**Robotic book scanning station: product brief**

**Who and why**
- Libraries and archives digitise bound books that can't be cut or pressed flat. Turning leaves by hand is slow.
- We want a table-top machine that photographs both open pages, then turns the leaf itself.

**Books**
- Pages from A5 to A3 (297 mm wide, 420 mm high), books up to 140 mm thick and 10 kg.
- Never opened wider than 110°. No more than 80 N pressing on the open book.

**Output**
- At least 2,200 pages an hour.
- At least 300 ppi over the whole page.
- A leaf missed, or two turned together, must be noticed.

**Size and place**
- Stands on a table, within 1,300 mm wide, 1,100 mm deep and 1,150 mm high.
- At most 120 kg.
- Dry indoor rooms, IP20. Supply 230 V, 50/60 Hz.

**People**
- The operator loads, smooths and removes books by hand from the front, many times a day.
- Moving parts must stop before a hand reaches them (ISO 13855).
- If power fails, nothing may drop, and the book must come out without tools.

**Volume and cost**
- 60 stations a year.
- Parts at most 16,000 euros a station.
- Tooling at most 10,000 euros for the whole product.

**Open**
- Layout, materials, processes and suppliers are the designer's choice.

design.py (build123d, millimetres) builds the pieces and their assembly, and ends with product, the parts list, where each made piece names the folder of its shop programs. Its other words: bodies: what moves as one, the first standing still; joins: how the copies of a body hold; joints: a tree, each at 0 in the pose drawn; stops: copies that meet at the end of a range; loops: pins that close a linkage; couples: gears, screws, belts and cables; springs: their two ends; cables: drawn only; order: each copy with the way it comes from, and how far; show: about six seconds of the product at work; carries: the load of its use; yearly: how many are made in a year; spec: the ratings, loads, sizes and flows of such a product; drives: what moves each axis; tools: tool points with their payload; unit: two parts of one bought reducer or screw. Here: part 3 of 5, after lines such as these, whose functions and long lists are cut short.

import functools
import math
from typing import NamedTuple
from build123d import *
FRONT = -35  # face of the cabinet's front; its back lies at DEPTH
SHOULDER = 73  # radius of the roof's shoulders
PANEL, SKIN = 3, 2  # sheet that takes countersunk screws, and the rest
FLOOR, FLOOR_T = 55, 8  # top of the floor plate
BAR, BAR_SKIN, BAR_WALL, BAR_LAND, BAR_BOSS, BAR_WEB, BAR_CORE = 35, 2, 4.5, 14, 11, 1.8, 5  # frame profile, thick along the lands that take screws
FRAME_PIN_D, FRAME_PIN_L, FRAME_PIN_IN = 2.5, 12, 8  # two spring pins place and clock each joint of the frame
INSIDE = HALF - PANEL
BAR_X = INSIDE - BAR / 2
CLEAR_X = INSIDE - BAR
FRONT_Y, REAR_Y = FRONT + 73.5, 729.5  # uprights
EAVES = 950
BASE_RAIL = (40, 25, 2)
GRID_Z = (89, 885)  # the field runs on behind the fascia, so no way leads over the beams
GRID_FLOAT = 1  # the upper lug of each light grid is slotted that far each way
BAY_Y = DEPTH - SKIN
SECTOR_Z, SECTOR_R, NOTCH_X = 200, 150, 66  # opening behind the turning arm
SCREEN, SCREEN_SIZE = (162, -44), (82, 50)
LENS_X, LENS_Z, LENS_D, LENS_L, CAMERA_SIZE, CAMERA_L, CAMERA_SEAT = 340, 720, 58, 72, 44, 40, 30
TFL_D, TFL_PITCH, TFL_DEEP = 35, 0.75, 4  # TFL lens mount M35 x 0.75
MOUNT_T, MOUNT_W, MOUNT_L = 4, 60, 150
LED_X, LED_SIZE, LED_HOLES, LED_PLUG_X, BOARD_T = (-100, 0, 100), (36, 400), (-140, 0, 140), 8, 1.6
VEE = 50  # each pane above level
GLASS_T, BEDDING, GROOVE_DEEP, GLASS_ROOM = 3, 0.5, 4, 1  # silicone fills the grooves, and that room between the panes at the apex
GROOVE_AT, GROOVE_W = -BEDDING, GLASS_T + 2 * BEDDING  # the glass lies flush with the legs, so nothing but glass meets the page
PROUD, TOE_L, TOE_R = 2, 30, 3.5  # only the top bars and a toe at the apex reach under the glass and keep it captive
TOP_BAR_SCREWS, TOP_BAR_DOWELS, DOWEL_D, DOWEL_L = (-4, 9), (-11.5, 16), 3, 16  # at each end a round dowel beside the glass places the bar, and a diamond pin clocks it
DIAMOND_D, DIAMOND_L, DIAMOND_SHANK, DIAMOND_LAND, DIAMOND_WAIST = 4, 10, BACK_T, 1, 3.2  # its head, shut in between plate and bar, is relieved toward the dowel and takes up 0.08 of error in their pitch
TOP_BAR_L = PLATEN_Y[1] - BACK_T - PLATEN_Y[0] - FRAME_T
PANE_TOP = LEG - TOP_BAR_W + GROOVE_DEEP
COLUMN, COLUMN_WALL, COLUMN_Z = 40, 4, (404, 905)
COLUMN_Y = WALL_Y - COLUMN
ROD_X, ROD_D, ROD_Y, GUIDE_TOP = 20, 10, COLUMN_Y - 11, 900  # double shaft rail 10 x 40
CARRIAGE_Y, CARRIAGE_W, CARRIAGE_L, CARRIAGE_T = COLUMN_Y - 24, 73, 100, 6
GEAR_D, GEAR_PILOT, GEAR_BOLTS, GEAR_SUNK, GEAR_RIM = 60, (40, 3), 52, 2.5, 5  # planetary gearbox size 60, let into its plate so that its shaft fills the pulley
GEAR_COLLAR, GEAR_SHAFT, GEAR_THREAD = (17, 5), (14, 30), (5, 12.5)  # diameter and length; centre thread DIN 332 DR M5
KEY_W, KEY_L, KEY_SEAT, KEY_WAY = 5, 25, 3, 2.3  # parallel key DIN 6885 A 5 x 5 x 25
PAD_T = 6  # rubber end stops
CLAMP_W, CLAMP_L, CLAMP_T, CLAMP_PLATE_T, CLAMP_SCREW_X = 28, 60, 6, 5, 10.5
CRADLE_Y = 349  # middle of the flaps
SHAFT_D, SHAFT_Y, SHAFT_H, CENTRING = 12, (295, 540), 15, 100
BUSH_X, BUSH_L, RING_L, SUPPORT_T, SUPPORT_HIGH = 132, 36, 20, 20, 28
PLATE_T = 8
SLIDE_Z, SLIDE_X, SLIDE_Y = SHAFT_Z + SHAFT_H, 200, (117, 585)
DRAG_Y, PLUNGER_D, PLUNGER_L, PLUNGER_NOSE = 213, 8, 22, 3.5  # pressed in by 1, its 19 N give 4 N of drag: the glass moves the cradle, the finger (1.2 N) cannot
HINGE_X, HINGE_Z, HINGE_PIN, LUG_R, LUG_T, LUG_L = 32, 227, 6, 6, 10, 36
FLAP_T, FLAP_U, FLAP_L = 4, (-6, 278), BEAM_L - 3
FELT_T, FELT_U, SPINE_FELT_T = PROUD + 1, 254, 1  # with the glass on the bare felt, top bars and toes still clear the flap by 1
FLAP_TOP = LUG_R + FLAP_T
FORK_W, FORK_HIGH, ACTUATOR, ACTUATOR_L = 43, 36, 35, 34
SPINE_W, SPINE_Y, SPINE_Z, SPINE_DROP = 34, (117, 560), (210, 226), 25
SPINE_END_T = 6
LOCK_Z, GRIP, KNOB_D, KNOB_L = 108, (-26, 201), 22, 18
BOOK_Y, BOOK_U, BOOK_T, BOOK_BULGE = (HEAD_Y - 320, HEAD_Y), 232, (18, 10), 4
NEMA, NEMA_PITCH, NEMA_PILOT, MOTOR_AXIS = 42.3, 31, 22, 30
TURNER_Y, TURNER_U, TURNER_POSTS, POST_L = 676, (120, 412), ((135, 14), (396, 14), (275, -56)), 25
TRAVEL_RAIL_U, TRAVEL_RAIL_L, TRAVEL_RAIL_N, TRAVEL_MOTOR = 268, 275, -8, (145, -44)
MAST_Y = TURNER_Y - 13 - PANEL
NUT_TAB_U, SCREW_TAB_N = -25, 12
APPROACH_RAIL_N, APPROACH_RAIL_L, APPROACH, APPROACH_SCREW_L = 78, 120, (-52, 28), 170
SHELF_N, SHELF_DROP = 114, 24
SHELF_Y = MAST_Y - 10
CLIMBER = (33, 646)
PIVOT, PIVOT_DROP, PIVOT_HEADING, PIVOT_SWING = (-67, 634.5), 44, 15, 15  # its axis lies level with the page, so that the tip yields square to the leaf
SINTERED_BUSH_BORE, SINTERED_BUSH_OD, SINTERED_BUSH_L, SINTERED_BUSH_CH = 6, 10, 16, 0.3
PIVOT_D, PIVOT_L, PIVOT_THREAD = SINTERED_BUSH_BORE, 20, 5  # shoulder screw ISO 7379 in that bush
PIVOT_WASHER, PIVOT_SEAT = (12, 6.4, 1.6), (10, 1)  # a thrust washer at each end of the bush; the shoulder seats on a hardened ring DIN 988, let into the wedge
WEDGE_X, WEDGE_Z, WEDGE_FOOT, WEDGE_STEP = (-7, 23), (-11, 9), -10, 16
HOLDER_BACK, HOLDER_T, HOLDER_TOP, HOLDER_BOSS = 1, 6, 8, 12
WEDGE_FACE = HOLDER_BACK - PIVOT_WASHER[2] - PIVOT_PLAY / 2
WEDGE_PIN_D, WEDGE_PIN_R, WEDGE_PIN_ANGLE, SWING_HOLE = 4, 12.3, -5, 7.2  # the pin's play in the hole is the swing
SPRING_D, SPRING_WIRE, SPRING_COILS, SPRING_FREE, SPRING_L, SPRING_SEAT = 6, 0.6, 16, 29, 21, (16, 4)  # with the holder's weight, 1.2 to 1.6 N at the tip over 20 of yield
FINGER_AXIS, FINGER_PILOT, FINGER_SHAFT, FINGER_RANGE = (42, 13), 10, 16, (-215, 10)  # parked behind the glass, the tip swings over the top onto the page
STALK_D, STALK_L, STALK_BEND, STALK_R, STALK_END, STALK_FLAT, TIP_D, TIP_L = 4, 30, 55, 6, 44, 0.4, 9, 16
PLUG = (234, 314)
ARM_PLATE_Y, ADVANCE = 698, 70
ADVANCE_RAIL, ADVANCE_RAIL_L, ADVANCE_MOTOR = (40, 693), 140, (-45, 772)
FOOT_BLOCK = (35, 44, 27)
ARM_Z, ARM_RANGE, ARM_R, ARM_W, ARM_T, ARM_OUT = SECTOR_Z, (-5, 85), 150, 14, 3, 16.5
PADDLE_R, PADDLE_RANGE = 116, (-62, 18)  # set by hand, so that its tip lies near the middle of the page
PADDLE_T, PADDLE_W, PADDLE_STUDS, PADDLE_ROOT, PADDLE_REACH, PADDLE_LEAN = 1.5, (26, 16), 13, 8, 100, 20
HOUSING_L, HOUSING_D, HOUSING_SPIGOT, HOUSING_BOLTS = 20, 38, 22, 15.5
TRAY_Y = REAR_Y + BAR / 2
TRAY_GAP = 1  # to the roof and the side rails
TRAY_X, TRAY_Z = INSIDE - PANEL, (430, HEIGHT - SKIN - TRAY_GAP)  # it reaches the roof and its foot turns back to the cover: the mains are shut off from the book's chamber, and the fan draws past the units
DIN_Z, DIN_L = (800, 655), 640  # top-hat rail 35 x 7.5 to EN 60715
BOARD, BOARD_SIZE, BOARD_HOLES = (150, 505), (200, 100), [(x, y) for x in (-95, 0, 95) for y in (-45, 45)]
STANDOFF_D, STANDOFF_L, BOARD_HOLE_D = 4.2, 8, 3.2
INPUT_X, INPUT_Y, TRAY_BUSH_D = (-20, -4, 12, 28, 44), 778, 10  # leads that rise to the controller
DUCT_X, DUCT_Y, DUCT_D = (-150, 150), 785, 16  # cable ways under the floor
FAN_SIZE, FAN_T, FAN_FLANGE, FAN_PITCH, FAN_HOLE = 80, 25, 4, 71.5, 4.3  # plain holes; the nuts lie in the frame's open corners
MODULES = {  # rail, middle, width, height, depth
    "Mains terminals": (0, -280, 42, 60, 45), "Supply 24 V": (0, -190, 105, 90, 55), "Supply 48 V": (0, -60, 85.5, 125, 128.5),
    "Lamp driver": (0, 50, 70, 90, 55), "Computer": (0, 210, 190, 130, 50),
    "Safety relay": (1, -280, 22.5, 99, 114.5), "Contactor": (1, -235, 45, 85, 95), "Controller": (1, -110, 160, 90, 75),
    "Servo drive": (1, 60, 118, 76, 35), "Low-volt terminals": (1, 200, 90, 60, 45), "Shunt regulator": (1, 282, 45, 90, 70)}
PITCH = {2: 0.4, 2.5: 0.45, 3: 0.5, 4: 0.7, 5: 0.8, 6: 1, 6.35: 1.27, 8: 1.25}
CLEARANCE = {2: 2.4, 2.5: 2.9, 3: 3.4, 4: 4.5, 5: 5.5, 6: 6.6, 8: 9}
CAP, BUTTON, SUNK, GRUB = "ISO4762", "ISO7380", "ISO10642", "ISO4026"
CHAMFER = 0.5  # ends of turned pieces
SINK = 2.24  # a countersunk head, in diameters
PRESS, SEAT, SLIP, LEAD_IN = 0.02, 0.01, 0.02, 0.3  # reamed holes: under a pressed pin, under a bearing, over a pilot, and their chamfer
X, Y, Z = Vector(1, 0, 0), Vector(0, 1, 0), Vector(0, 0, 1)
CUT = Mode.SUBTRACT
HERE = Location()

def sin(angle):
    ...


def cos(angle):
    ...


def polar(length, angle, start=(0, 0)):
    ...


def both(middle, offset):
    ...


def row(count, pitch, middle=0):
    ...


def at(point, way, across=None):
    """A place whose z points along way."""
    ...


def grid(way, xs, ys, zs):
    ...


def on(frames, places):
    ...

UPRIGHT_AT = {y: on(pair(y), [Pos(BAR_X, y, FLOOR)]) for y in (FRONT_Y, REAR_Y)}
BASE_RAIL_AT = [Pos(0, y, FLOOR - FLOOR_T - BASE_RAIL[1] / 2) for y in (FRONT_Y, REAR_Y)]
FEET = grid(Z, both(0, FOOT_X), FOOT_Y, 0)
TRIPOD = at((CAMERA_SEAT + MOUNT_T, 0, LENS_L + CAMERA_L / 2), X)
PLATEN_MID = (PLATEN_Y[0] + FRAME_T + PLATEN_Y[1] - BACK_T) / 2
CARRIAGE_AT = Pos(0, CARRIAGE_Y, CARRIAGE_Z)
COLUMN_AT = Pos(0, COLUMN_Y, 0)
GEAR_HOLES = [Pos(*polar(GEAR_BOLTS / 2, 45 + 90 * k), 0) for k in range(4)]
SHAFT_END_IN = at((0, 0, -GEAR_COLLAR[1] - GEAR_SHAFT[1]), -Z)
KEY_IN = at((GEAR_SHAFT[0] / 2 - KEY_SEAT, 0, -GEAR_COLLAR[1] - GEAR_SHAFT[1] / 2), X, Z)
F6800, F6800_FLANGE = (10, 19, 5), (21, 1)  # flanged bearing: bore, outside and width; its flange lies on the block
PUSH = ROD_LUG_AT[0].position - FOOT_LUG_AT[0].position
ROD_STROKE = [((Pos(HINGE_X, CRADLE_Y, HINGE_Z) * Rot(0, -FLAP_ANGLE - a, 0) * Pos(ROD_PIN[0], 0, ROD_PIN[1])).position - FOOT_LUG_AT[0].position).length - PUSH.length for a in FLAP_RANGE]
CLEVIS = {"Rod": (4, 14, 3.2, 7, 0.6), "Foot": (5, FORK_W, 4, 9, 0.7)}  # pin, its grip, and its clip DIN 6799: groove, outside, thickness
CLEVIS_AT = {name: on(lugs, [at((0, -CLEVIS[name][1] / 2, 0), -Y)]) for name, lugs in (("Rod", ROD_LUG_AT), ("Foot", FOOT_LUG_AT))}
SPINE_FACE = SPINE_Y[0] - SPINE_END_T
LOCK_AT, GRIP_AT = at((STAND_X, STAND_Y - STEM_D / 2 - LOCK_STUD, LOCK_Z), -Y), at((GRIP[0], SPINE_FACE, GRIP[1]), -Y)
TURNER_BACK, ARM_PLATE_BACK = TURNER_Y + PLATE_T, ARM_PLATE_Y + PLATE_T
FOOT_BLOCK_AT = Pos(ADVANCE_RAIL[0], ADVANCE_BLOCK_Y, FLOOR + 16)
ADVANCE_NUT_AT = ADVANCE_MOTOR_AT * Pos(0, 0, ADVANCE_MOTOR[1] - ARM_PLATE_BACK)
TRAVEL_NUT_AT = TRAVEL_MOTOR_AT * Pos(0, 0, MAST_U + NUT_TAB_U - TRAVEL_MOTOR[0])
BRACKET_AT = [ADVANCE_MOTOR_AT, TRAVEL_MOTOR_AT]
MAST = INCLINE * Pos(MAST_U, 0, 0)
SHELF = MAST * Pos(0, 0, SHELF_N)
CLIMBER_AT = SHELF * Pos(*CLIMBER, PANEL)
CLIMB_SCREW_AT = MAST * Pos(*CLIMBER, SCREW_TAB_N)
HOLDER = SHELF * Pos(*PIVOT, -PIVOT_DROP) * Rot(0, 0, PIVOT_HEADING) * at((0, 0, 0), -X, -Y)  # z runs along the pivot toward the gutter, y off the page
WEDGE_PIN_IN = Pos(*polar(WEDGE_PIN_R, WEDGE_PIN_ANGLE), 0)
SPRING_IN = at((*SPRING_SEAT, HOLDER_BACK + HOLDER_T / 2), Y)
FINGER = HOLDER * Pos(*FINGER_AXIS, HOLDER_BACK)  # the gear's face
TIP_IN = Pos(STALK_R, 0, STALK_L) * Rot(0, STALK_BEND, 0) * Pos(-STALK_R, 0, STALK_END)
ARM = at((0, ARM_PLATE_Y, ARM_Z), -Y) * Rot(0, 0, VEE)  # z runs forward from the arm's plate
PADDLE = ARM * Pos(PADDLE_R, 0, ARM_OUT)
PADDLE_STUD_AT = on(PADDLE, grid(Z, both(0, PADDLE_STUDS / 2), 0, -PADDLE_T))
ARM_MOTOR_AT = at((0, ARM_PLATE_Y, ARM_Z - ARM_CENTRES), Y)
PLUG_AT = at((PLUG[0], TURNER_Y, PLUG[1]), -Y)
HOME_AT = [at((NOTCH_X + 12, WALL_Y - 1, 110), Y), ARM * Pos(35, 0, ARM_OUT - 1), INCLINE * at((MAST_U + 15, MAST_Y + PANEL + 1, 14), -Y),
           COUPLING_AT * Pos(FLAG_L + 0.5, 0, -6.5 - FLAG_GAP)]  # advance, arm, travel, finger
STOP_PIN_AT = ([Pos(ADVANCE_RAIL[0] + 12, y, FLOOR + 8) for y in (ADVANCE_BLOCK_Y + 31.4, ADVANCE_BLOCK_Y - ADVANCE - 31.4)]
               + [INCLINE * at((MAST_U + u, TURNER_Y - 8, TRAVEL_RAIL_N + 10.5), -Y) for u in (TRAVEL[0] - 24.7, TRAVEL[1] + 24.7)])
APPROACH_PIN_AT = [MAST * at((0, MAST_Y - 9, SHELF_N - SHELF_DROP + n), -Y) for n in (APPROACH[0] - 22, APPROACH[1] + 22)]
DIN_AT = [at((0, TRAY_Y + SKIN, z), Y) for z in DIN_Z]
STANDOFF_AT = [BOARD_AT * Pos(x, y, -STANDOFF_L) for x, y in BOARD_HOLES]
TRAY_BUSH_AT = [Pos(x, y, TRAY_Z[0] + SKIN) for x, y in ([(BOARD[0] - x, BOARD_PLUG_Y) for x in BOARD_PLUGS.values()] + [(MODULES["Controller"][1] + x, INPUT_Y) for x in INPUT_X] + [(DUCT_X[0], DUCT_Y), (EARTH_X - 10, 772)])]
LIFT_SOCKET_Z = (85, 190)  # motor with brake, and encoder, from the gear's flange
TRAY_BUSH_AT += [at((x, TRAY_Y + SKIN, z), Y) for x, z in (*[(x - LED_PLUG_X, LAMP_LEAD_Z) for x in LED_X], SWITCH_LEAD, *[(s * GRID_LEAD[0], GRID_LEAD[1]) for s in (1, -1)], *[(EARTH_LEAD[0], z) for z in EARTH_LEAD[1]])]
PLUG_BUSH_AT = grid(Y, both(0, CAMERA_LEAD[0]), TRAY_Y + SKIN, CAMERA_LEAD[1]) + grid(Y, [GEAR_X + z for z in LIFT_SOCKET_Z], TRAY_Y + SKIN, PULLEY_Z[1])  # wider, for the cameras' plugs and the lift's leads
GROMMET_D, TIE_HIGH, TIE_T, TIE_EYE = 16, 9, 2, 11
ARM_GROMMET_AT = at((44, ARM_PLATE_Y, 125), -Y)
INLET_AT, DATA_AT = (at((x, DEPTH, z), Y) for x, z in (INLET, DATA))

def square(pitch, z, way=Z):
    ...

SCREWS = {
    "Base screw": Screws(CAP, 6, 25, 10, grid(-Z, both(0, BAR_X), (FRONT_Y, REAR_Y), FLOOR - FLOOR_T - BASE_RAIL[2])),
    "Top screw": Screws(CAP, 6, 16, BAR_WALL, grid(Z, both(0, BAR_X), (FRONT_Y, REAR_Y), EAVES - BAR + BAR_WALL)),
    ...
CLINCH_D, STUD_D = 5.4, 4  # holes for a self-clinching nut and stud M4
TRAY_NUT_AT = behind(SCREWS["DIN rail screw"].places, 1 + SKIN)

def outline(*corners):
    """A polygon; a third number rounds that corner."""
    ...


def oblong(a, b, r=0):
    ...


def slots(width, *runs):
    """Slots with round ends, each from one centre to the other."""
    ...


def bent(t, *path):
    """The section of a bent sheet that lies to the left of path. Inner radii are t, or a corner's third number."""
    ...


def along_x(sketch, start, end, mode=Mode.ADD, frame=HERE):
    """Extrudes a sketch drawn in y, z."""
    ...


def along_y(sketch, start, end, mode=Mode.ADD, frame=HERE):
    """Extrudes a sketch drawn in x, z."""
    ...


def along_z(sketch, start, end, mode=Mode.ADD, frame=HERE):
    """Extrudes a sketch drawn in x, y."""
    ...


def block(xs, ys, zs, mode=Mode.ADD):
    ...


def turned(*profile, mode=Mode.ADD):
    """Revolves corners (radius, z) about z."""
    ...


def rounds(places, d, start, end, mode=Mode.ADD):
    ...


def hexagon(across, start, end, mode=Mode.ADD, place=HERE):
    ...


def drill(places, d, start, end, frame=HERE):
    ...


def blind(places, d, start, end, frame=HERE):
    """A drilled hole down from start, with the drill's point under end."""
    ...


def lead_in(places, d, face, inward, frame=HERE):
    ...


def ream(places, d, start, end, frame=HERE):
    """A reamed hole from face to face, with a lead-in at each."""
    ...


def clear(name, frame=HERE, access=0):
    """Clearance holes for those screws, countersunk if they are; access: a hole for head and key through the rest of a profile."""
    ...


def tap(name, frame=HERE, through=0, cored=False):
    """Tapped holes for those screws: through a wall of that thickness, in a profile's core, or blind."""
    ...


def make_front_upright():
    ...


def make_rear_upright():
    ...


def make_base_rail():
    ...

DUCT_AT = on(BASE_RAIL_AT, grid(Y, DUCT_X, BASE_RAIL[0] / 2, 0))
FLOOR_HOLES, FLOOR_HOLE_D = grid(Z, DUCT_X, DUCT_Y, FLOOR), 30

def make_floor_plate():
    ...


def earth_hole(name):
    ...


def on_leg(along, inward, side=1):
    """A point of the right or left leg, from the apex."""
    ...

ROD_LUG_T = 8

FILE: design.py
def make_spine_end():
    x, z = GRIP
    with BuildPart() as plate:
        along_y(outline((21, SPINE_Z[1], 1), (-21, SPINE_Z[1], 1), (-21, z + 10, 2), (x - 11, z + 10, 4), (x - 11, z - 20, 6), (x - 2, z - 38, 3), (x + 12, z - 20, 6), (x + 14, z + 2, 3), (21, z + 2, 1)), SPINE_FACE, SPINE_Y[0])
        clear("Spine end screw")
        drill([GRIP_AT], 6, 0, -SPINE_END_T)
    return plate.part


# ---- Page turner
def on_incline(u, n):
    return polar(n, VEE + 90, polar(u, VEE, (HINGE_X, HINGE_Z)))


def make_turner_plate():
    (low, high), right = TURNER_U, PLUG[0] + 32
    heel = on_incline(low, -66)
    with BuildPart() as plate:
        along_y(outline((*on_incline(low, 24), 4), (*heel, 10), (right, heel[1], 6), (right, 440, 20), (*on_incline(high, -22), 4), (*on_incline(high, 24), 4)), TURNER_Y, TURNER_BACK)
        clear("Turner screw")
        for name in ("Bracket screw", "Travel rail screw", "Plug screw", "Tie screw"):
            tap(name, through=PLATE_T)
        ream(STOP_PIN_AT[2:], 4 - PRESS, -8, -8 - PLATE_T)
        drill(HOME_AT[2:3], 5, 0, -28)
    return plate.part


def make_arm_plate():
    low, left, right = FLOOR + 17, ADVANCE_MOTOR[0] - 15, NOTCH_X + 22
    with BuildPart() as plate:
        along_y(outline((left, low, 4), (right, low, 4), (right, 122, 6), (36, ARM_Z + 44, 8), (-22, ARM_Z + 20, 10), (-26, 136, 10), (left, 100, 6)), ARM_PLATE_Y, ARM_PLATE_BACK)
        clear("Arm plate screw")
        drill(SCREWS["Arm motor screw"].places, 4.2, 0, -PLATE_T)  # wide, so that the motor can be set to tension the belt
        clear("Housing screw")
        for name in ("Nut screw", "Tie screw"):
            tap(name, through=PLATE_T)
        ream([ARM], HOUSING_SPIGOT, 0, -PLATE_T)
        drill([ARM_MOTOR_AT], NEMA_PILOT + 1.5, 0, PLATE_T)
        drill([ADVANCE_NUT_AT], 10.4, 0, PLATE_T)
        drill([ARM_GROMMET_AT], GROMMET_D, 0, -PLATE_T)
        drill(HOME_AT[:2], 5, 0, -28)
    return plate.part


def make_foot_block():
    with BuildPart() as foot:
        block(both(0, FOOT_BLOCK[0] / 2), both(0, FOOT_BLOCK[1] / 2), (0, FOOT_BLOCK[2]))
        clear("Foot block screw", FOOT_BLOCK_AT)
        tap("Arm plate screw", FOOT_BLOCK_AT)
    return foot.part


def make_motor_bracket():  # NEMA 17 face
    with BuildPart() as bracket:
        along_x(bent(PANEL, (-MOTOR_AXIS, 39), (-MOTOR_AXIS, 0), (22, 0)), *both(0, 21))
        drill([HERE], NEMA_PILOT + 0.2, 0, PANEL)
        clear("Stepper screw", BRACKET_AT[0])
        clear("Bracket screw", BRACKET_AT[0])
    return bracket.part


def make_mast():
    back, top = MAST_Y + PANEL, APPROACH_RAIL_N + APPROACH_RAIL_L / 2 + 8
    low, high = both(TRAVEL_MOTOR[1], 14)
    left, ledge = NUT_TAB_U + 2 * PANEL, SCREW_TAB_N - 2 * PANEL
    with BuildPart() as mast:
        along_y(outline((left, low), (6, low, 6), (CLIMBER[0] + 10, -20, 6), (CLIMBER[0] + 10, ledge), (18, ledge), (18, 24, 4), (12, 32, 4), (12, top, 4), (-12, top, 4), (-12, 20, 4), (left, 10, 4)), MAST_Y, back)
        along_z(bent(PANEL, (left + 2, back), (NUT_TAB_U, back), (NUT_TAB_U, TURNER_Y - MOTOR_AXIS - 11)), low, high)
        along_x(bent(PANEL, (back, ledge - 2), (back, SCREW_TAB_N), (CLIMBER[1] - 7, SCREW_TAB_N)), *both(CLIMBER[0], 10))
        clear("Mast screw", MAST)
        tap("Approach rail screw", MAST, PANEL)
        tap("Nut screw", MAST, PANEL)
        drill([TRAVEL_NUT_AT], 10.4, 0, PANEL, MAST)
        drill([CLIMB_SCREW_AT], 4, 0, -PANEL, MAST)
        ream(APPROACH_PIN_AT, 4 - PRESS, -9, -12, MAST)
    return mast.part


def make_shelf():  # NEMA 11 face
    start, (u, y) = SHELF_Y - 2 * PANEL, CLIMBER
    with BuildPart() as shelf:
        along_z(outline((PIVOT[0] - 11, PIVOT[1] - 26, 6), (PIVOT[0] + 20, PIVOT[1] - 26, 6), (u + 16, y - 18, 4), (u + 16, y + 16, 3), (u - 16, y + 16, 3), (u - 16, start), (PIVOT[0] - 11, start, 4)), 0, PANEL)
        along_x(bent(PANEL, (SHELF_Y, -SHELF_DROP - 14), (SHELF_Y, PANEL), (start - 2, PANEL)), *both(0, 13))
        for name in ("Shelf screw", "Climber screw", "Wedge screw"):
            clear(name, SHELF)
        drill([CLIMBER_AT], NEMA_PILOT + 0.2, 0, -PANEL, SHELF)
    return shelf.part


WEDGE_RECESS = PIVOT_SEAT[0] + 0.2


def make_wedge():
    with BuildPart() as wedge:
        block(WEDGE_X, (WEDGE_FOOT, PIVOT_DROP), WEDGE_Z)
        block(WEDGE_X, (WEDGE_FOOT, WEDGE_STEP), (WEDGE_FACE, WEDGE_Z[1]), CUT)
        tap("Wedge screw", HOLDER)
        drill([HERE], PIVOT_THREAD, WEDGE_FACE, WEDGE_Z[0])
        drill([HERE], WEDGE_RECESS, WEDGE_FACE, WEDGE_FACE - PIVOT_SEAT[1])
        ream([WEDGE_PIN_IN], WEDGE_PIN_D - PRESS, WEDGE_FACE, WEDGE_Z[0])
        blind([SPRING_IN * Rot(180, 0, 0)], SPRING_D + 0.5, 0, -SPRING_L)
    return wedge.part


def make_holder():
    (near, far), top, faces = both(FINGER_AXIS[0], HOLDER_BOSS), FINGER_AXIS[1] + HOLDER_BOSS, (HOLDER_BACK, HOLDER_BACK + HOLDER_T)
    with BuildPart() as holder:
        along_z(outline((-HOLDER_TOP, WEDGE_FOOT, 6), (far, WEDGE_FOOT, 6), (far, top, 10), (near, top, 10), (near, HOLDER_TOP, 2), (-HOLDER_TOP, HOLDER_TOP, 6)), *faces)
        block(both(SPRING_SEAT[0], SPRING_D / 2 + 0.6), (SPRING_SEAT[1], HOLDER_TOP), faces, CUT)
        ream([HERE], SINTERED_BUSH_OD, *faces)
        drill([Pos(*polar(WEDGE_PIN_R, WEDGE_PIN_ANGLE - PIVOT_SWING / 2), 0)], SWING_HOLE, *faces)
        drill([FINGER], FINGER_PILOT + 0.2, 0, HOLDER_T, HOLDER)
        clear("Finger motor screw", HOLDER)
        drill(HOME_AT[3:], 5, 0, -28, HOLDER)
    return holder.part


COUPLING = (10, 18)


def make_coupling():
    r, half = COUPLING[0] / 2, COUPLING[1] / 2
    with BuildPart() as sleeve:
        turned((STALK_D / 2, -half), (r, -half), (r, half - CHAMFER), (r - CHAMFER, half), (STALK_D / 2, half))
        drill(grid(X, 0, 0, both(0, 5)), 3, 0, r)
    return sleeve.part


STALK_FLAT_Z, STALK_KEY, TIP_DEEP = (2, 8), at((0, 0, -4), Y), 10
STALK_KEY_D = 1.8  # the tip is moulded through this hole, and can neither turn nor come off


def make_stalk():
    knee = TIP_IN * Pos(0, 0, -STALK_END)
    with BuildPart() as stalk:
        with BuildLine():
            Line((0, 0, 0), (0, 0, STALK_L))
            TangentArc((0, 0, STALK_L), knee.position, tangent=Z)
            Line(knee.position, TIP_IN.position)
        with BuildSketch():
            Circle(STALK_D / 2)
        sweep()
        block(both(0, STALK_D), (STALK_D / 2 - STALK_FLAT, STALK_D), STALK_FLAT_Z, CUT)
        drill([TIP_IN * STALK_KEY], STALK_KEY_D, *both(0, STALK_D))
    return stalk.part


def make_finger_tip():
    r, bore, end = TIP_D / 2, STALK_D / 2, TIP_L - TIP_DEEP
    with BuildPart() as tip:
        turned((bore, -TIP_DEEP), (r, -TIP_DEEP), (r - 0.4, end, 4), (0, end), (0, 0), (bore, 0))
        rounds([STALK_KEY], STALK_KEY_D, *both(0, bore + 1))
    return tip.part


HOUSING_FIT, HOUSING_BORE, HOUSING_SEAT = HOUSING_SPIGOT - SLIP, 13, (16 - SEAT, 5)  # the spigot slips into the plate, so the seats of the bearings 688 keep their size


def make_arm_housing():
    top, low, (seat, deep) = HOUSING_L - PLATE_T, -PLATE_T, HOUSING_SEAT
    with BuildPart() as housing:
        turned((seat / 2, low), (HOUSING_FIT / 2 - CHAMFER, low), (HOUSING_FIT / 2, low + CHAMFER), (HOUSING_FIT / 2, 0), (HOUSING_D / 2, 0), (HOUSING_D / 2, top), (seat / 2, top),
               (seat / 2, top - deep), (HOUSING_BORE / 2, top - deep), (HOUSING_BORE / 2, low + deep), (seat / 2, low + deep))
        lead_in([HERE], seat, low, 1)
        lead_in([HERE], seat, top, -1)
        tap("Housing screw", ARM, top)
    return housing.part


ARM_SHAFT_D, ARM_SHAFT_END, ARM_COLLAR, ARM_FLANGE = 8, -PLATE_T - 17, 10, (22, 3.5)


def make_arm_shaft():
    r, under, seat = ARM_SHAFT_D / 2, ARM_OUT - ARM_FLANGE[1], HOUSING_L - PLATE_T
    with BuildPart() as shaft:
        turned((0, ARM_SHAFT_END), (r - CHAMFER, ARM_SHAFT_END), (r, ARM_SHAFT_END + CHAMFER), (r, seat), (ARM_COLLAR / 2, seat), (ARM_COLLAR / 2, under), (ARM_FLANGE[0] / 2, under), (ARM_FLANGE[0] / 2, ARM_OUT), (0, ARM_OUT))
        tap("Arm screw", ARM, ARM_FLANGE[1])
    return shaft.part


def make_arm():
    near, far = PADDLE_R + PADDLE_RANGE[0] - PADDLE_STUDS / 2, PADDLE_R + PADDLE_RANGE[1] + PADDLE_STUDS / 2
    with BuildPart() as arm:
        along_z(oblong((-12, ARM_R), both(0, ARM_W / 2), 4), 0, ARM_T)
        along_z(slots(4.2, ((near + 0.1, 0), (far - 0.1, 0))), 0, ARM_T, CUT)
        clear("Arm screw", ARM * Pos(0, 0, ARM_OUT))
        tap("Tie screw", ARM * Pos(0, 0, ARM_OUT), ARM_T)
    return arm.part


def make_paddle():
    (foot, nose), under = (w / 2 for w in PADDLE_W), -ARM_W / 2 - 2 * PADDLE_T
    tip = (PADDLE_REACH - PADDLE_ROOT) * math.tan(math.radians(PADDLE_LEAN))
    with BuildPart() as paddle:
        along_x(bent(PADDLE_T, (under, PADDLE_REACH), (under, -PADDLE_T), (ARM_W / 2, -PADDLE_T)), -foot, tip + nose)
        along_y(outline((-foot, -PADDLE_T), (foot, -PADDLE_T), (foot, PADDLE_ROOT, 6), (tip + nose, PADDLE_REACH, 6), (tip - nose, PADDLE_REACH, 6), (-foot, PADDLE_ROOT, 6)), under, ARM_W / 2, Mode.INTERSECT)
        drill(PADDLE_STUD_AT, STUD_D, 0, PADDLE_T, PADDLE)
        clear("Leaf sensor screw", PADDLE)
    return paddle.part


# ---- Rear bay
def make_tray():
    notch, low, high = CLEAR_X - TRAY_GAP, EAVES - BAR - TRAY_GAP, EAVES + SKIN + TRAY_GAP  # round the side rails and the roof's flanges
    half = [(TRAY_X, TRAY_Z[0], 0), (TRAY_X, low, 2), (notch, low, 1), (notch, high, 1), (INSIDE, high, 2), (INSIDE, TRAY_Z[1], SHOULDER - SKIN - TRAY_GAP)]
    with BuildPart() as tray:
        along_x(bent(SKIN, (TRAY_Y, TRAY_Z[1]), (TRAY_Y, TRAY_Z[0]), (BAY_Y - PANEL - 1, TRAY_Z[0])), -INSIDE, INSIDE)
        along_y(outline(*half, *[(-x, z, r) for x, z, r in half[::-1]]), TRAY_Y, BAY_Y, Mode.INTERSECT)
        drill(TRAY_BUSH_AT, TRAY_BUSH_D, 0, -SKIN)
        drill(PLUG_BUSH_AT, GROMMET_D, 0, -SKIN)
        tap("Tie screw", through=SKIN)
        clear("Tray screw")
        drill(TRAY_NUT_AT, CLINCH_D, 0, -SKIN)
        drill(STANDOFF_AT, STANDOFF_D, 0, SKIN)
        earth_hole("Tray")
    return tray.part


def make_driver_board():
    with BuildPart() as board:
        along_z(oblong(both(0, BOARD_SIZE[0] / 2), both(0, BOARD_SIZE[1] / 2)), 0, BOARD_T)
        drill([Pos(x, y, 0) for x, y in BOARD_HOLES], BOARD_HOLE_D, 0, BOARD_T)
    return board.part


# ---- Standard parts
@functools.cache
def screw(kind, d, length):
    r = d / 2
    tip = [(0, -length), (0.8 * r, -length), (r, 0.1 * d - length)]
    head = {CAP: [(r, 0), (0.75 * d + 0.5, 0), (0.75 * d + 0.5, 0.9 * d), (0.65 * d + 0.5, d), (0, d)],
            BUTTON: [(r, 0), (0.95 * d, 0), (0.95 * d, 0.12 * d), (0.7 * d, 0.4 * d), (0.42 * d, 0.55 * d), (0, 0.55 * d)],
            SUNK: [(r, (1 - SINK) * r), (SINK * r, 0), (0, 0)], GRUB: [(r, 0), (0, 0)]}[kind]
    with BuildPart() as part:
        turned(*tip, *head)
        hexagon((0.5 if kind == GRUB else 0.8 if kind == CAP else 0.62) * d, head[-1][1] - 0.4 * d, head[-1][1], CUT)
    return part.part


def screws(name):
    s = SCREWS[name]
    return [place * screw(s.kind, s.d, s.length) for place in s.places]


def ring(out, bore, start, end):
    with BuildPart() as part:
        rounds([HERE], out, start, end)
        drill([HERE], bore, start, end)
    return part.part


def nut(across, d, high):
    with BuildPart() as part:
        hexagon(across, 0, high)
        drill([HERE], d, 0, high)
    return part.part


def lathed(*profile):
    with BuildPart() as part:
        turned(*profile)
    return part.part


def dowel(d, length):
    r, c = d / 2, d / 10
    return lathed((0, 0), (r - c, 0), (r, c), (r, length - c), (r - c, length), (0, length))


def stud(length):
    """A self-clinching stud M4; z = 0 is the sheet's far face."""
    return lathed((0, 0), (STUD_D / 2, 0), (STUD_D / 2, length), (0, length))


def dowels(places, d, length):
    """Dowels whose outer ends lie at places."""
    pin = dowel(d, length)
    return [place * Pos(0, 0, -length) * pin for place in places]


def make_diamond_pin():
    """Its shoulder lies on z = 0, with the round shank above; its head bears on two lands, along y."""
    r, shank, land = DIAMOND_D / 2 - SLIP, DOWEL_D / 2, DIAMOND_LAND / 2
    with BuildPart() as pin:
        turned((0, -DIAMOND_L), (r - LEAD_IN, -DIAMOND_L), (r, 2 * LEAD_IN - DIAMOND_L), (r, 0), (shank, 0), (shank, DIAMOND_SHANK - LEAD_IN), (shank - LEAD_IN, DIAMOND_SHANK), (0, DIAMOND_SHANK))
        edge = math.sqrt(r ** 2 - land ** 2)
        for s in (-1, 1):
            along_z(outline((s * land, r), (s * land, edge), (s * DIAMOND_WAIST / 2, 0), (s * land, -edge), (s * land, -r), (s * DIAMOND_D, -r), (s * DIAMOND_D, r)), -DIAMOND_L, 0, CUT)
    return pin.part


FRAME_PIN_WALL, FRAME_PIN_CHAMFER, FRAME_PIN_SLOT = 0.5, 0.5, 0.3


def make_frame_pin():
    with BuildPart() as pin:
        with Locations((0, 0, -FRAME_PIN_L / 2)):
            Cylinder(FRAME_PIN_D / 2, FRAME_PIN_L)
            chamfer(pin.edges().filter_by(GeomType.CIRCLE), FRAME_PIN_CHAMFER, 0.5 * FRAME_PIN_WALL)
            Cylinder(FRAME_PIN_D / 2 - FRAME_PIN_WALL, FRAME_PIN_L, mode=CUT)
        with Locations((0, -FRAME_PIN_D / 2, -FRAME_PIN_L / 2)):
            Box(FRAME_PIN_SLOT, FRAME_PIN_D, FRAME_PIN_L, mode=CUT)
    return pin.part


def e_clip(groove_d, out, t):
    with BuildPart() as clip:
        add(ring(out, groove_d, 0, t))
        block((0, out), both(0, 0.42 * groove_d), (0, t), CUT)
    return clip.part


def clevis_pin(d, grip, groove_d, _, t):
    """Its head seats on z = 0, and its shank runs down to the groove for its clip."""
    r, low, end = d / 2 - SLIP, -grip - t - 0.15, -grip - t - 2
    return lathed((0, end), (r - 0.4, end), (r, end + 0.4), (r, low), (groove_d / 2, low), (groove_d / 2, -grip - 0.1), (r, -grip - 0.1), (r, 0), (0.8 * d, 0), (0.8 * d, 0.3 * d), (0, 0.3 * d))


def clevis_clips(name):
    _, grip, groove_d, out, t = CLEVIS[name]
    clip = e_clip(groove_d, out, t)
    return [place * Pos(0, 0, -grip - t - 0.12) * clip for place in CLEVIS_AT[name]]


def bearing(bore, out, wide, race):
    return ring(race, bore, 0, wide), ring(out, race + 0.4, 0, wide)


def knurl(d, start, end, count):
    with Locations((0, 0, (start + end) / 2)), PolarLocations(d / 2, count):
        Box(0.8, 0.8, end - start, rotation=(0, 0, 45), mode=CUT)


def knob(d, high, thread, reach):
    """A knurled knob that seats on z = 0, hollowed for its cap."""
    r = d / 2
    with BuildPart() as part:
        turned((0, -reach), (thread / 2, -reach), (thread / 2, 0), (0.6 * r, 0), (r, 0.2 * high), (r, high - 1), (r - 1, high), (0.8 * r, high), (0.8 * r, high - 1), (0, high - 1))
        knurl(d, 0, high, 30)
    return part.part


def knurled_nut():
    with BuildPart() as part:
        turned((2, 0), (4, 0), (4, 5.2), (8, 5.2), (8, 9.2), (2, 9.2))
    return part.part


def ball_knob(d, neck, thread, reach):
    with BuildPart() as part:
        turned((0, -reach), (thread / 2, -reach), (thread / 2, 0), (0.3 * d, 0), (0.3 * d, neck + d / 2), (0, neck + d / 2))
        with Locations((0, 0, neck + d / 2)):
            Sphere(d / 2)
    return part.part


def female(places, d, start, end, pitch=None, male=False):
    return [{"male": male, "d": d, "pitch": pitch or PITCH[d], "from": list((p * Pos(0, 0, start)).position), "to": list((p * Pos(0, 0, end)).position)} for p in places]


def male(d, start, end, pitch=None, places=(HERE,)):
    return female(places, d, start, end, pitch, True)


# ---- Bought units
PLUG_HIGH, ROUND_PLUG_HIGH = 7, 18


def plug(place, wide):
    """A unit's keyed socket, with its lead's plug in it."""
    along_z(oblong(both(0, wide / 2), (-4, 4)), 0, PLUG_HIGH - 3, frame=place)
    along_z(outline((1 - wide / 2, -3), (wide / 2 - 1, -3), (wide / 2 - 1, 1), (wide / 2 - 3, 3), (1 - wide / 2, 3)), 0, PLUG_HIGH, frame=place)


def round_plug(place, d):
    """A screwed circular connector, IEC 61076-2."""
    rounds([place], d, -1, ROUND_PLUG_HIGH)
    hexagon(d + 2, 4, 11, place=place)


def make_levelling_foot():
    with BuildPart() as foot:
        turned((0, 0), (20, 0), (20, 5), (8, 10), (4, 10), (4, FLOOR), (0, FLOOR))
    return foot.part


def cable_bush(d, grip):
    r = d / 2
    return lathed((r - 1.5, 1.5), (r + 2, 1.5), (r + 2, 0), (r, 0), (r, -grip), (r - 0.5, -grip - 1), (r - 1.5, -grip - 1))


def make_slot_nut():
    with BuildPart() as part:
        along_x(outline((-6.75, 0), (-6.75, -3.5), (-4, -6.4), (4, -6.4), (6.75, -3.5), (6.75, 0), (3.9, 0), (3.9, 1.2), (-3.9, 1.2), (-3.9, 0)), -11, 11)
        drill([HERE], 5, 2, -7)
    return part.part


GRID_SOCKET = Pos(0, FRONT + 30, GRID_Z[1] + 5)


def make_light_grid():
    back = FRONT_Y - BAR / 2
    with BuildPart() as bar:
        along_z(oblong(both(0, 14), (FRONT + 12, back), 2), GRID_Z[0] - 5, GRID_Z[1] + 5)
        along_y(oblong(both(0, 9), (GRID_Z[0] - 17, GRID_Z[1] + 17), 2), back - PANEL, back)
        clear("Grid screw", Pos(BAR_X, 0, 0))
        along_y(slots(CLEARANCE[4], [(0, z) for z in both(SCREWS["Grid screw"].places[1].position.Z, GRID_FLOAT)]), back - PANEL, back, CUT)
        round_plug(GRID_SOCKET, 12)
    return bar.part

SCREEN_SOCKET, STOP_SOCKET = at((DUCT_X[1] - SCREEN[0], 8, -12), -Z), at((0, 0, -17), -Z)


def make_stop_button():
    with BuildPart() as button:
        turned((0, -17), (11, -17), (11, 0), (15, 0), (15, 6), (12, 9), (0, 9))
        plug(STOP_SOCKET, 16)
    return button.part


def make_screen():
    (wide, high) = SCREEN_SIZE
    with BuildPart() as bezel:
        along_z(oblong(both(0, wide / 2), both(0, high / 2), 1), 0, 1)
        block(both(0, wide / 2 - 3.5), both(0, high / 2 - 3.5), (-12, 0))
        block((10 - wide / 2, wide / 2 - 4), both(0, high / 2 - 4), (0, 1), CUT)
        plug(SCREEN_SOCKET, 24)
    return bezel.part


def make_screen_glass():
    with BuildPart() as glass:
        block((10 - SCREEN_SIZE[0] / 2, SCREEN_SIZE[0] / 2 - 4), both(0, SCREEN_SIZE[1] / 2 - 4), (0, 1))
    return glass.part


def make_camera():
    half, end = CAMERA_SIZE / 2, LENS_L + CAMERA_L
    with BuildPart() as camera:
        along_z(oblong(both(0, half), both(0, half), 3), LENS_L, end)
        for x in row(7, 5):  # cooling ribs
            for y in both(0, half):
                block(both(x, 1), both(y, 1.2), (LENS_L + 5, end), CUT)
        block((half, CAMERA_SEAT), both(0, 15), (LENS_L + 4, end - 4))
        drill([HERE], TFL_D, LENS_L, LENS_L + 2 * TFL_DEEP)
        drill([TRIPOD], 6.35, -MOUNT_T, -MOUNT_T - 8)
    return camera.part


ELEMENT_R = LENS_D / 2 - 9  # the front element, behind a lip of the barrel


LENS_RINGS, LENS_LOCKS, LENS_LOCK = ((28, 40), (45, 62)), (34, 54), (5, 6)  # focus and iris: knurled, each with a lock screw


def make_lens():
    r = LENS_D / 2
    with BuildPart() as lens:
        turned((0, 6), (ELEMENT_R, 6), (ELEMENT_R, 5), (ELEMENT_R - 1, 5), (ELEMENT_R - 1, 4.5), (r - 4, 0), (r - 1, 0), (r - 1, 6), (r - 5, 10), (r - 5, 26), (r - 1.5, 28), (r - 1.5, 40), (r, 40), (r, 45), (r - 1.5, 45),
               (r - 1.5, 62), (r, 62), (r, 66), (r - 8, LENS_L), (TFL_D / 2, LENS_L), (TFL_D / 2, LENS_L + TFL_DEEP), (0, LENS_L + TFL_DEEP))
        for start, end in LENS_RINGS:
            knurl(LENS_D - 3, start + 1, end - 1, 36)
        rounds(grid(Y, 0, r - 3, LENS_LOCKS), LENS_LOCK[0], 0, LENS_LOCK[1])
    return lens.part


def make_lens_glass():
    r = ELEMENT_R - 1
    with BuildPart() as glass:
        with BuildSketch(Plane.XZ):
            with BuildLine():
                Polyline((0, 2), (0, 6), (ELEMENT_R, 6), (ELEMENT_R, 5), (r, 5))
                TangentArc((0, 2), (r, 5), tangent=X)
            make_face()
        revolve(axis=Axis.Z)
    return glass.part


def make_guide_rail():
    with BuildPart() as rail:
        with BuildSketch(Plane.XY.offset(COLUMN_Z[0])):
            with Locations((0, -2)):
                Rectangle(2 * ROD_X + 4, 4)
            with Locations(*[(x, ROD_Y - COLUMN_Y) for x in both(0, ROD_X)]):
                Circle(ROD_D / 2)
                Rectangle(4, 8, align=(Align.CENTER, Align.MIN))
        extrude(amount=GUIDE_TOP - COLUMN_Z[0])
        clear("Guide screw", COLUMN_AT)
    return rail.part


def make_guide_carriage():
    half, y = CARRIAGE_L / 2, ROD_Y - CARRIAGE_Y
    with BuildPart() as carriage:
        block(both(0, CARRIAGE_W / 2), (0, CARRIAGE_T), (-half, half))
        for s in (-1, 1):
            for zs in ((-half, 29 - half), (half - 29, half)):
                block(sorted((s * (CLAMP_W / 2 + 0.7), s * CARRIAGE_W / 2)), (CARRIAGE_T, y + 6.5), zs)
            drill([Pos(s * ROD_X, y, 0)], ROD_D + 0.1, -half, half)
            block(both(s * ROD_X, 2.5), (y, y + 7), (-half, half), CUT)
        tap("Adapter screw", CARRIAGE_AT, CARRIAGE_T + 1)
        clear("Clamp screw", CARRIAGE_AT)
    return carriage.part


LIFT_MOTOR_L = (47, 150, 180, 200)  # where gear, servo, brake and encoder end
LIFT_SOCKETS = [at((x, 0, z), X) for x, z in zip((GEAR_D / 2, 25), LIFT_SOCKET_Z)]
RELEASE_L = 85  # the brake's hand lever hangs down, in reach from the front


def make_lift_motor():
    """Gear, servo, brake and encoder; its flange on z = 0, the shaft toward -z."""
    gear, servo, brake, end = LIFT_MOTOR_L
    with BuildPart() as motor:
        rounds([HERE], GEAR_D, 0, gear)
        rounds([HERE], GEAR_PILOT[0], -GEAR_PILOT[1], 0)
        along_z(oblong(both(0, GEAR_D / 2), both(0, GEAR_D / 2), 7), gear, servo)
        rounds([HERE], 56, servo, brake)
        rounds([HERE], 50, brake, end)
        along_z(outline((31, 0), (-31, 0), (-31, -34, 8), (-6, -38, 4), (-6, -RELEASE_L, 5), (6, -RELEASE_L, 5), (6, -38, 4), (31, -34, 8)), *both((servo + brake) / 2, 2))
        drill([HERE], GEAR_COLLAR[0] + 0.1, -GEAR_PILOT[1], 20)
        drill(GEAR_HOLES, 5, 0, 8)
        for place, d in zip(LIFT_SOCKETS, (16, 12)):
            round_plug(place, d)
    return motor.part


def key_outline():
    return slots(KEY_W, [(x, 0) for x in both(0, (KEY_L - KEY_W) / 2)])


def make_lift_motor_shaft():
    (collar, step), r, end = GEAR_COLLAR, GEAR_SHAFT[0] / 2, SHAFT_END_IN.position.Z
    with BuildPart() as shaft:
        turned((0, end), (r - CHAMFER, end), (r, end + CHAMFER), (r, -step), (collar / 2, -step), (collar / 2, 19), (0, 19))
        along_z(key_outline(), 0, KEY_W, CUT, KEY_IN)
        drill([SHAFT_END_IN], GEAR_THREAD[0], 0, -GEAR_THREAD[1])
    return shaft.part


def make_lift_key():
    with BuildPart() as key:
        along_z(key_outline(), 0, KEY_W)
    return key.part


def flatted(d, start, end, flat):
    """A motor's shaft with a flat toward +x between the heights flat."""
    with BuildPart() as shaft:
        rounds([HERE], d, start, end)
        block((d / 2 - 0.5, d), both(0, d), flat, CUT)
    return shaft.part


PULLEYS = {  # teeth, pitch, under the pitch line, groove depth and width, face, flange, its thickness, hub, its length, bore, set screw (none: a keyway)
    "htd-20": (20, 5, 0.57, 2.16, 3.1, 17, 36, 1.5, 23, 8, 10, 4), "htd-20 keyed": (20, 5, 0.57, 2.16, 3.1, 17, 36, 1.5, 23, 8, GEAR_SHAFT[0], None),
    "gt2-20": (20, 2, 0.254, 0.75, 1.2, 7, 16, 1, 16, 7, 5, 3), "gt2-60": (60, 2, 0.254, 0.75, 1.2, 7, 42, 1, 20, 7, 8, 4)}


def set_screw_places(size):
    return [Rot(0, 0, a) * at((0, 0, PULLEYS[size][9] / 2), X) for a in (0, 90)]


def pulley(size):
    teeth, pitch, under, deep, wide, face, flange, t, hub, hub_l, bore, grub = PULLEYS[size]
    r = teeth * pitch / math.tau - under
    with BuildPart() as part:
        with BuildSketch(Plane.XY.offset(hub_l + t)):
            Circle(r)
            with PolarLocations(r, teeth):
                Rectangle(2 * deep, wide, mode=CUT)
        extrude(amount=face)
        rounds([Pos(0, 0, hub_l), Pos(0, 0, hub_l + t + face)], flange, 0, t)
        rounds([HERE], hub, 0, hub_l)
        drill([HERE], bore, 0, hub_l + face + 2 * t)
        if grub:
            drill(set_screw_places(size), grub, 0, hub)
        else:
            block((0, bore / 2 + KEY_WAY), both(0, KEY_W / 2), (0, hub_l + face + 2 * t), CUT)
    return part.part


def pulley_screws(size, flat):
    bore, grub = PULLEYS[size][10:]
    with BuildPart() as part:
        for place, start in zip(set_screw_places(size), (bore / 2 - flat, bore / 2)):
            rounds([place], grub, start, start + grub + 2)
    return part.part


def belt(teeth, pitch, centres, wide, back, under, deep):
    """A belt round pulleys at the origin and at x = centres; its teeth are drawn on the free runs only."""
    r1, r2 = (n * pitch / math.tau for n in teeth)
    lean = math.degrees(math.asin((r1 - r2) / centres))
    with BuildSketch() as loop:
        for h, mode in ((back, Mode.ADD), (-under, CUT)):
            a, b = polar(r1 + h, 90 - lean), polar(r2 + h, 90 - lean, (centres, 0))
            with BuildLine():
                Line(a, b)
                ThreePointArc(b, (centres + r2 + h, 0), (b[0], -b[1]))
                Line((b[0], -b[1]), (a[0], -a[1]))
                ThreePointArc((a[0], -a[1]), (-r1 - h, 0), a)
            make_face(mode=mode)
        runs = [polar((k + 0.5) * pitch, -lean, polar(r1 - under - deep / 2, 90 - lean)) for k in range(3, int(centres * cos(lean) / pitch) - 3)]
        with Locations(*[Location((x, s * y), -s * lean) for x, y in runs for s in (-1, 1)]):
            Rectangle(0.55 * pitch, deep)
    with BuildPart() as part:
        along_z(loop.sketch, *both(0, wide / 2))
    return part.part


PANE_L, PANE_W, PANE_LAND = TOP_BAR_L + 2 * (GROOVE_DEEP - GLASS_ROOM), 306, 0.7


def mitre():
    """A pane's bevelled edge at the apex, from its outer face to its inner one."""
    start = lambda n: (n * sin(VEE) + GLASS_ROOM / 2) / cos(VEE)
    return [(start(PANE_LAND), 0), (start(PANE_LAND), PANE_LAND), (start(GLASS_T), GLASS_T)]


def make_pane():
    top = mitre()[0][0] + PANE_W
    with BuildPart() as pane:
        along_y(outline((top, 0), (top, GLASS_T), *mitre()[::-1]), *both(0, PANE_L / 2))
    return pane.part


def make_pane_seam():
    """The clear silicone in the mitre: through it each pane carries the other's edge, and glass never meets glass."""
    with BuildPart() as seam:
        along_y(outline(*[on_leg(*corner) for corner in mitre()], *[on_leg(*corner, -1) for corner in mitre()[::-1]]), *both(PLATEN_MID, PANE_L / 2))
    return seam.part


def make_bedding():
    """The silicone that fills the grooves round three edges of a pane."""
    start, groove_n = 2 * GROOVE_W, (GROOVE_AT, GROOVE_AT + GROOVE_W)
    with BuildPart() as bead:
        block((start, PANE_TOP - 1), both(0, TOP_BAR_L / 2 + GROOVE_DEEP), groove_n)
        block((start, PANE_TOP), both(0, TOP_BAR_L / 2), groove_n)
        block((start, PANE_TOP - GROOVE_DEEP), both(0, TOP_BAR_L / 2), groove_n, CUT)
        block((TOE_L, PANE_TOP - GROOVE_DEEP), both(0, PANE_L), (GROOVE_AT, 0), CUT)
        add(make_pane(), mode=CUT)
    return bead.part


def pad():
    with BuildPart() as part:
        rounds([HERE], 9, 0, PAD_T)
    return part.part


def sensor(d, length):
    """An inductive switch, threaded all along; its face on z = 0."""
    return lathed((0, 0), (d / 2, 0), (d / 2, -length), (0, -length))


BUSH_HOLES = grid(Z, both(0, 13), both(0, 15.25), 0)


def make_ball_bush():
    with BuildPart() as housing:
        along_x(outline((-21, 0), (21, 0), (21, -24), (11, -24), (9, -28), (-9, -28), (-11, -24), (-21, -24)), *both(0, BUSH_L / 2))
        drill([at((0, 0, -SHAFT_H), X)], SHAFT_D + 0.02, *both(0, BUSH_L))
        drill(BUSH_HOLES, 5, 0, -12)
    return housing.part


PLUNGER_OUT = SLIDE_Z - FLOOR - SUPPORT_HIGH


def make_plunger():
    with BuildPart() as body:
        rounds([HERE], PLUNGER_D, -PLUNGER_L, 0)
        drill([HERE], PLUNGER_NOSE + 0.1, -7, 0)
        hexagon(2.5, -PLUNGER_L, 2.5 - PLUNGER_L, CUT)
    return body.part


GUIDES = {  # miniature rails: height, waist, hole pitch, counterbore; carriage height, gap, width, length, hole pitches, hole depth
    9: (6.5, 7.4, 20, 3.5, 10, 2, 20, 39.9, 16, 15, 3), 12: (8, 10, 25, 4.5, 13, 3, 27, 45.4, 20, 20, 3.5), 15: (10, 12.6, 40, 4.5, 16, 4, 32, 58.8, 25, 25, 4.5)}


def guide_section(size, play=0):
    high, waist = GUIDES[size][:2]
    half = [(size / 2, 0), (size / 2, 0.55 * high), (waist / 2, 0.62 * high), (waist / 2, 0.78 * high), (size / 2, 0.85 * high), (size / 2, high + play)]
    return outline(*[(y + play, z) for y, z in half], *[(-y - play, z) for y, z in half[::-1]])


def guide_rail(size, length):
    high, _, pitch, sink = GUIDES[size][:4]
    holes = grid(Z, row((length - 10) // pitch + 1, pitch), 0, high)
    with BuildPart() as rail:
        along_x(guide_section(size), *both(0, length / 2))
        drill(holes, 3.5, 0, -high)
        drill(holes, 6, 0, -sink)
    return rail.part


def guide_holes(size):
    return grid(Z, both(0, GUIDES[size][8] / 2), both(0, GUIDES[size][9] / 2), GUIDES[size][4])


def guide_block(size):
    high, gap, wide, long = GUIDES[size][4:8]
    with BuildPart() as carriage:
        block(both(0, long / 2), both(0, wide / 2), (gap, high))
        along_x(guide_section(size, 0.03), *both(0, long / 2), CUT)
        drill(guide_holes(size), 3, 0, -GUIDES[size][10])
    return carriage.part


LEVER_STUD = 32


def make_lever():
    with BuildPart() as lever:
        turned((0, -LEVER_STUD), (3, -LEVER_STUD), (3, 0), (5, 0), (5, 4), (7, 4), (7, 22), (5, 24), (0, 24))
        along_x(outline((0, 14), (-42, 26, 2), (-45, 32, 2), (0, 23)), -4, 4)
    return lever.part


def stepper_socket(side, long):
    return at((0, side / 2, 8 - long), Y)


def stepper(side, long, holes, d, shaft, deep=4.5):
    """A stepper's case; its flange on z = 0, the body below, its socket toward +y."""
    half, c = side / 2, side / 10
    corners = [(half, half - c), (half - c, half), (c - half, half), (-half, half - c)]
    with BuildPart() as case:
        along_z(outline(*corners, *[(-x, -y) for x, y in corners]), -long, 0)
        rounds([HERE], NEMA_PILOT, 0, 2)
        drill(square(holes, 0), d, 0, -deep)
        drill([HERE], shaft + 0.1, 2, -long + 5 if side > 40 else -long)
        plug(stepper_socket(side, long), 16)
    return case.part


def make_lead_nut():
    with BuildPart() as part:
        turned((4, -5), (5.1, -5), (5.1, -3.5), (11, -3.5), (11, 0), (5.1, 0), (5.1, 10), (4, 10))
        drill(grid(Z, both(0, 8), 0, 0), 3.5, 0, -3.5)
    return part.part


ACTUATOR_TOP = FORK_HIGH + ACTUATOR_L
ACTUATOR_SOCKET = at((ACTUATOR / 2, 0, FORK_HIGH + 10), X)


def make_actuator():
    with BuildPart() as case:
        along_z(oblong(both(0, ACTUATOR / 2), both(0, ACTUATOR / 2), 3), FORK_HIGH, ACTUATOR_TOP)
        rounds([HERE], 22, ACTUATOR_TOP, ACTUATOR_TOP + 2)
        rounds([HERE], 10, ACTUATOR_TOP, ACTUATOR_TOP + 16)
        drill([HERE], 5.06, ACTUATOR_TOP + 16, FORK_HIGH + 20)
        drill([HERE], 8, FORK_HIGH + 12 + ROD_STROKE[0], FORK_HIGH + 15 + ROD_STROKE[1])
        drill(square(26, FORK_HIGH), 3, 0, 5)
        plug(ACTUATOR_SOCKET, 18)
    return case.part


def make_actuator_rod():
    eye = PUSH.length
    with BuildPart() as rod:
        rounds([HERE], 7.9, FORK_HIGH + 12, FORK_HIGH + 15)
        rounds([HERE], 5, FORK_HIGH + 15, eye - 12)
        along_y(outline((-4.5, eye - 13), (4.5, eye - 13), (4.5, eye + 4.5, 4), (-4.5, eye + 4.5, 4)), -7, 7)
        block((-5, 5), both(0, ROD_LUG_T / 2 + 0.2), (eye - 9, eye + 5), CUT)
        drill([at((0, 0, eye), Y)], 4.06, -7, 7)
    return rod.part


FINGER_MOTOR_L = 66
FINGER_SOCKET = at((0, 0, -FINGER_MOTOR_L), -Z)


def make_finger_motor():
    with BuildPart() as motor:
        turned((2.05, 2), (FINGER_PILOT / 2, 2), (FINGER_PILOT / 2, 0), (11, 0), (11, -22), (10.8, -22), (10.8, -FINGER_MOTOR_L), (0, -FINGER_MOTOR_L), (0, -12), (2.05, -12))
        drill(square(12, 0), 2.5, 0, -5)
        plug(FINGER_SOCKET, 14)
    return motor.part


PIVOT_STUD = (-2.4, -9.5)  # its thread, under the neck


def make_sintered_bush_bush():
    with BuildPart() as bush:
        Cylinder(SINTERED_BUSH_OD / 2, SINTERED_BUSH_L, align=(Align.CENTER, Align.CENTER, Align.MIN))
        Cylinder(SINTERED_BUSH_BORE / 2, 3 * SINTERED_BUSH_L, mode=Mode.SUBTRACT)
        chamfer(bush.edges().filter_by(GeomType.CIRCLE), SINTERED_BUSH_CH)
    return bush.part


def make_pivot_screw():
    (neck, end), r, head = PIVOT_STUD, (PIVOT_D - SLIP) / 2, PIVOT_L + 4.5
    with BuildPart() as part:
        turned((0, end), (PIVOT_THREAD / 2, end), (PIVOT_THREAD / 2, neck), (1.9, neck), (1.9, 0), (r, 0), (r, PIVOT_L), (5, PIVOT_L), (5, head), (0, head))
        hexagon(3, head - 2.4, head, CUT)
    return part.part


def make_spring():
    return ring(SPRING_D, SPRING_D - 2 * SPRING_WIRE, 0, SPRING_L)


def make_leaf_sensor():
    """Its tongue lies on the paddle, under the leaf, and reads the lamp's light through it."""
    with BuildPart() as probe:
        block((-8, 8), (-6, 6), (0, 8))
        along_y(outline((8, 0), (68, 0), (60, 3), (8, 3)), -3, 3)
        drill(grid(Z, both(0, 4.5), 0, 0), 3, 0, 6)
    return probe.part


def cable_tie(bore):
    """A tie on its screwed mount; the cable runs along x."""
    with BuildPart() as tie:
        along_z(oblong((-6, TIE_EYE + 5), (-6, 6), 2), 0, TIE_T)
        block((-2, 2), (-2, 2), (TIE_T, TIE_HIGH))
        rounds([at((0, 0, TIE_HIGH), X)], bore + 2, -2, 2)
        drill([at((0, 0, TIE_HIGH), X)], bore, -2, 2)
        drill([Pos(TIE_EYE, 0, 0)], CLEARANCE[3], 0, TIE_T)
    return tie.part


def make_turner_post():
    with BuildPart() as post:
        hexagon(10, 0, POST_L)
        drill([HERE], 6, 0, POST_L)
    return post.part


def make_plug():  # D-sub 25 in its hood
    with BuildPart() as hood:
        along_z(oblong((-28, 28), (-18, 18), 2), 0, 16)
        block((-24, 24), (-25, -18), (3, 13))
        clear("Plug screw", PLUG_AT)
    return hood.part


def book_half(thick):
    low = FLAP_TOP + FELT_T
    with BuildPart() as leaves:
        along_y(outline((FLAP_U[0], low), (BOOK_U, low), (BOOK_U - thick / 2, low + thick), (70, low + thick + BOOK_BULGE, 300), (25, low + thick + BOOK_BULGE, 30), (FLAP_U[0], low + 6)), *both(0, (BOOK_Y[1] - BOOK_Y[0]) / 2))
    return leaves.part


def make_din_rail():
    half = [(12.5, 1), (12.5, 7.5), (17.5, 7.5), (17.5, 6.5), (13.5, 6.5), (13.5, 0)]
    with BuildPart() as rail:
        along_x(outline(*half, *[(-y, z) for y, z in half[::-1]]), *both(0, DIN_L / 2))
        clear("DIN rail screw", DIN_AT[0])
    return rail.part


def module(name):
    """A unit for the top-hat rail, with its clip and its rows of terminals."""
    wide, high, deep = MODULES[name][2:]
    half = [(17.6, 4), (16.9, 6.5), (17.5, 6.5), (17.5, 20), (16, 20), (16, 7.5), (0, 7.5), (0, deep + 7.5), (high / 2 - 12, deep + 7.5), (high / 2 - 12, 0.6 * deep), (high / 2, 0.6 * deep), (high / 2, 7.5), (21, 7.5), (21, 20), (19.2, 20), (19.2, 4)]
    with BuildPart() as case:
        for s in (-1, 1):
            along_x(outline(*[(s * y, z) for y, z in half]), *both(0, wide / 2))
    return case.part


def module_place(name):
    return DIN_AT[MODULES[name][0]] * Pos(MODULES[name][1], 0, 0)


def socket(deep):
    with BuildPart() as part:
        along_z(oblong(both(0, 24), both(0, 27), 4), 0, PANEL)
        block(both(0, 13.5), both(0, 23.5), (-deep, 0))
        along_z(oblong(both(0, 10), (-20, 4), 2), -12, PANEL, CUT)
        clear("Socket screw", INLET_AT)
    return part.part


def make_fan():
    with BuildPart() as fan:
        for z in (-FAN_T, -FAN_FLANGE):
            along_z(oblong(both(0, FAN_SIZE / 2), both(0, FAN_SIZE / 2), 4), z, z + FAN_FLANGE)
        rounds([HERE], FAN_SIZE - 1, -FAN_T, 0)
        drill([HERE], FAN_SIZE - 4, 0, -FAN_T)
        rounds([HERE], 32, 2 - FAN_T, -2)
        with Locations((0, 0, -4)), PolarLocations(27, 4):
            Box(24, 4, 3)
        drill(square(FAN_PITCH, 0), FAN_HOLE, 0, -FAN_T)
    return fan.part


def lock_nut():
    """ISO 10511 M4."""
    with BuildPart() as part:
        hexagon(7, 0, 3.2)
        rounds([HERE], 6.6, 3.2, 5)
        drill([HERE], 4, 0, 5)
    return part.part


if __name__ == "__main__":
    inner_6800, outer_6800 = bearing(*F6800, 12.9)
    outer_6800 += ring(F6800_FLANGE[0], F6800[1] - 1, F6800[2] - F6800_FLANGE[1], F6800[2])
    inner_688, outer_688 = bearing(8, 16, 5, 10.6)
    lead_motor = stepper(NEMA, 40, NEMA_PITCH, 3, 8)
    clinch_nut = lathed((2, -0.9), (2.7, -0.9), (2.7, 0), (3.95, 0), (3.95, 2), (2, 2))
    book_y = sum(BOOK_Y) / 2 - CRADLE_Y

    def each(places, piece):
        return [place * piece for place in places]

    assembly = Compound(children=[
        make_floor_plate(),  # Floor plate-1
        *each(BASE_RAIL_AT, make_base_rail()),  # Base rail
        *each(DUCT_AT, cable_bush(DUCT_D, BASE_RAIL[0])),  # Rail bush
        *each(FLOOR_HOLES, cable_bush(FLOOR_HOLE_D, FLOOR_T)),  # Floor bush
        *each(FEET, make_levelling_foot()),  # Foot
        *each(on(FEET, [Pos(0, 0, FLOOR - FLOOR_T - 6.8)]), nut(13, 8, 6.8)),  # Foot nut
        *each(UPRIGHT_AT[FRONT_Y], make_front_upright()),  # Front upright
        *each(UPRIGHT_AT[REAR_Y], make_rear_upright()),  # Rear upright
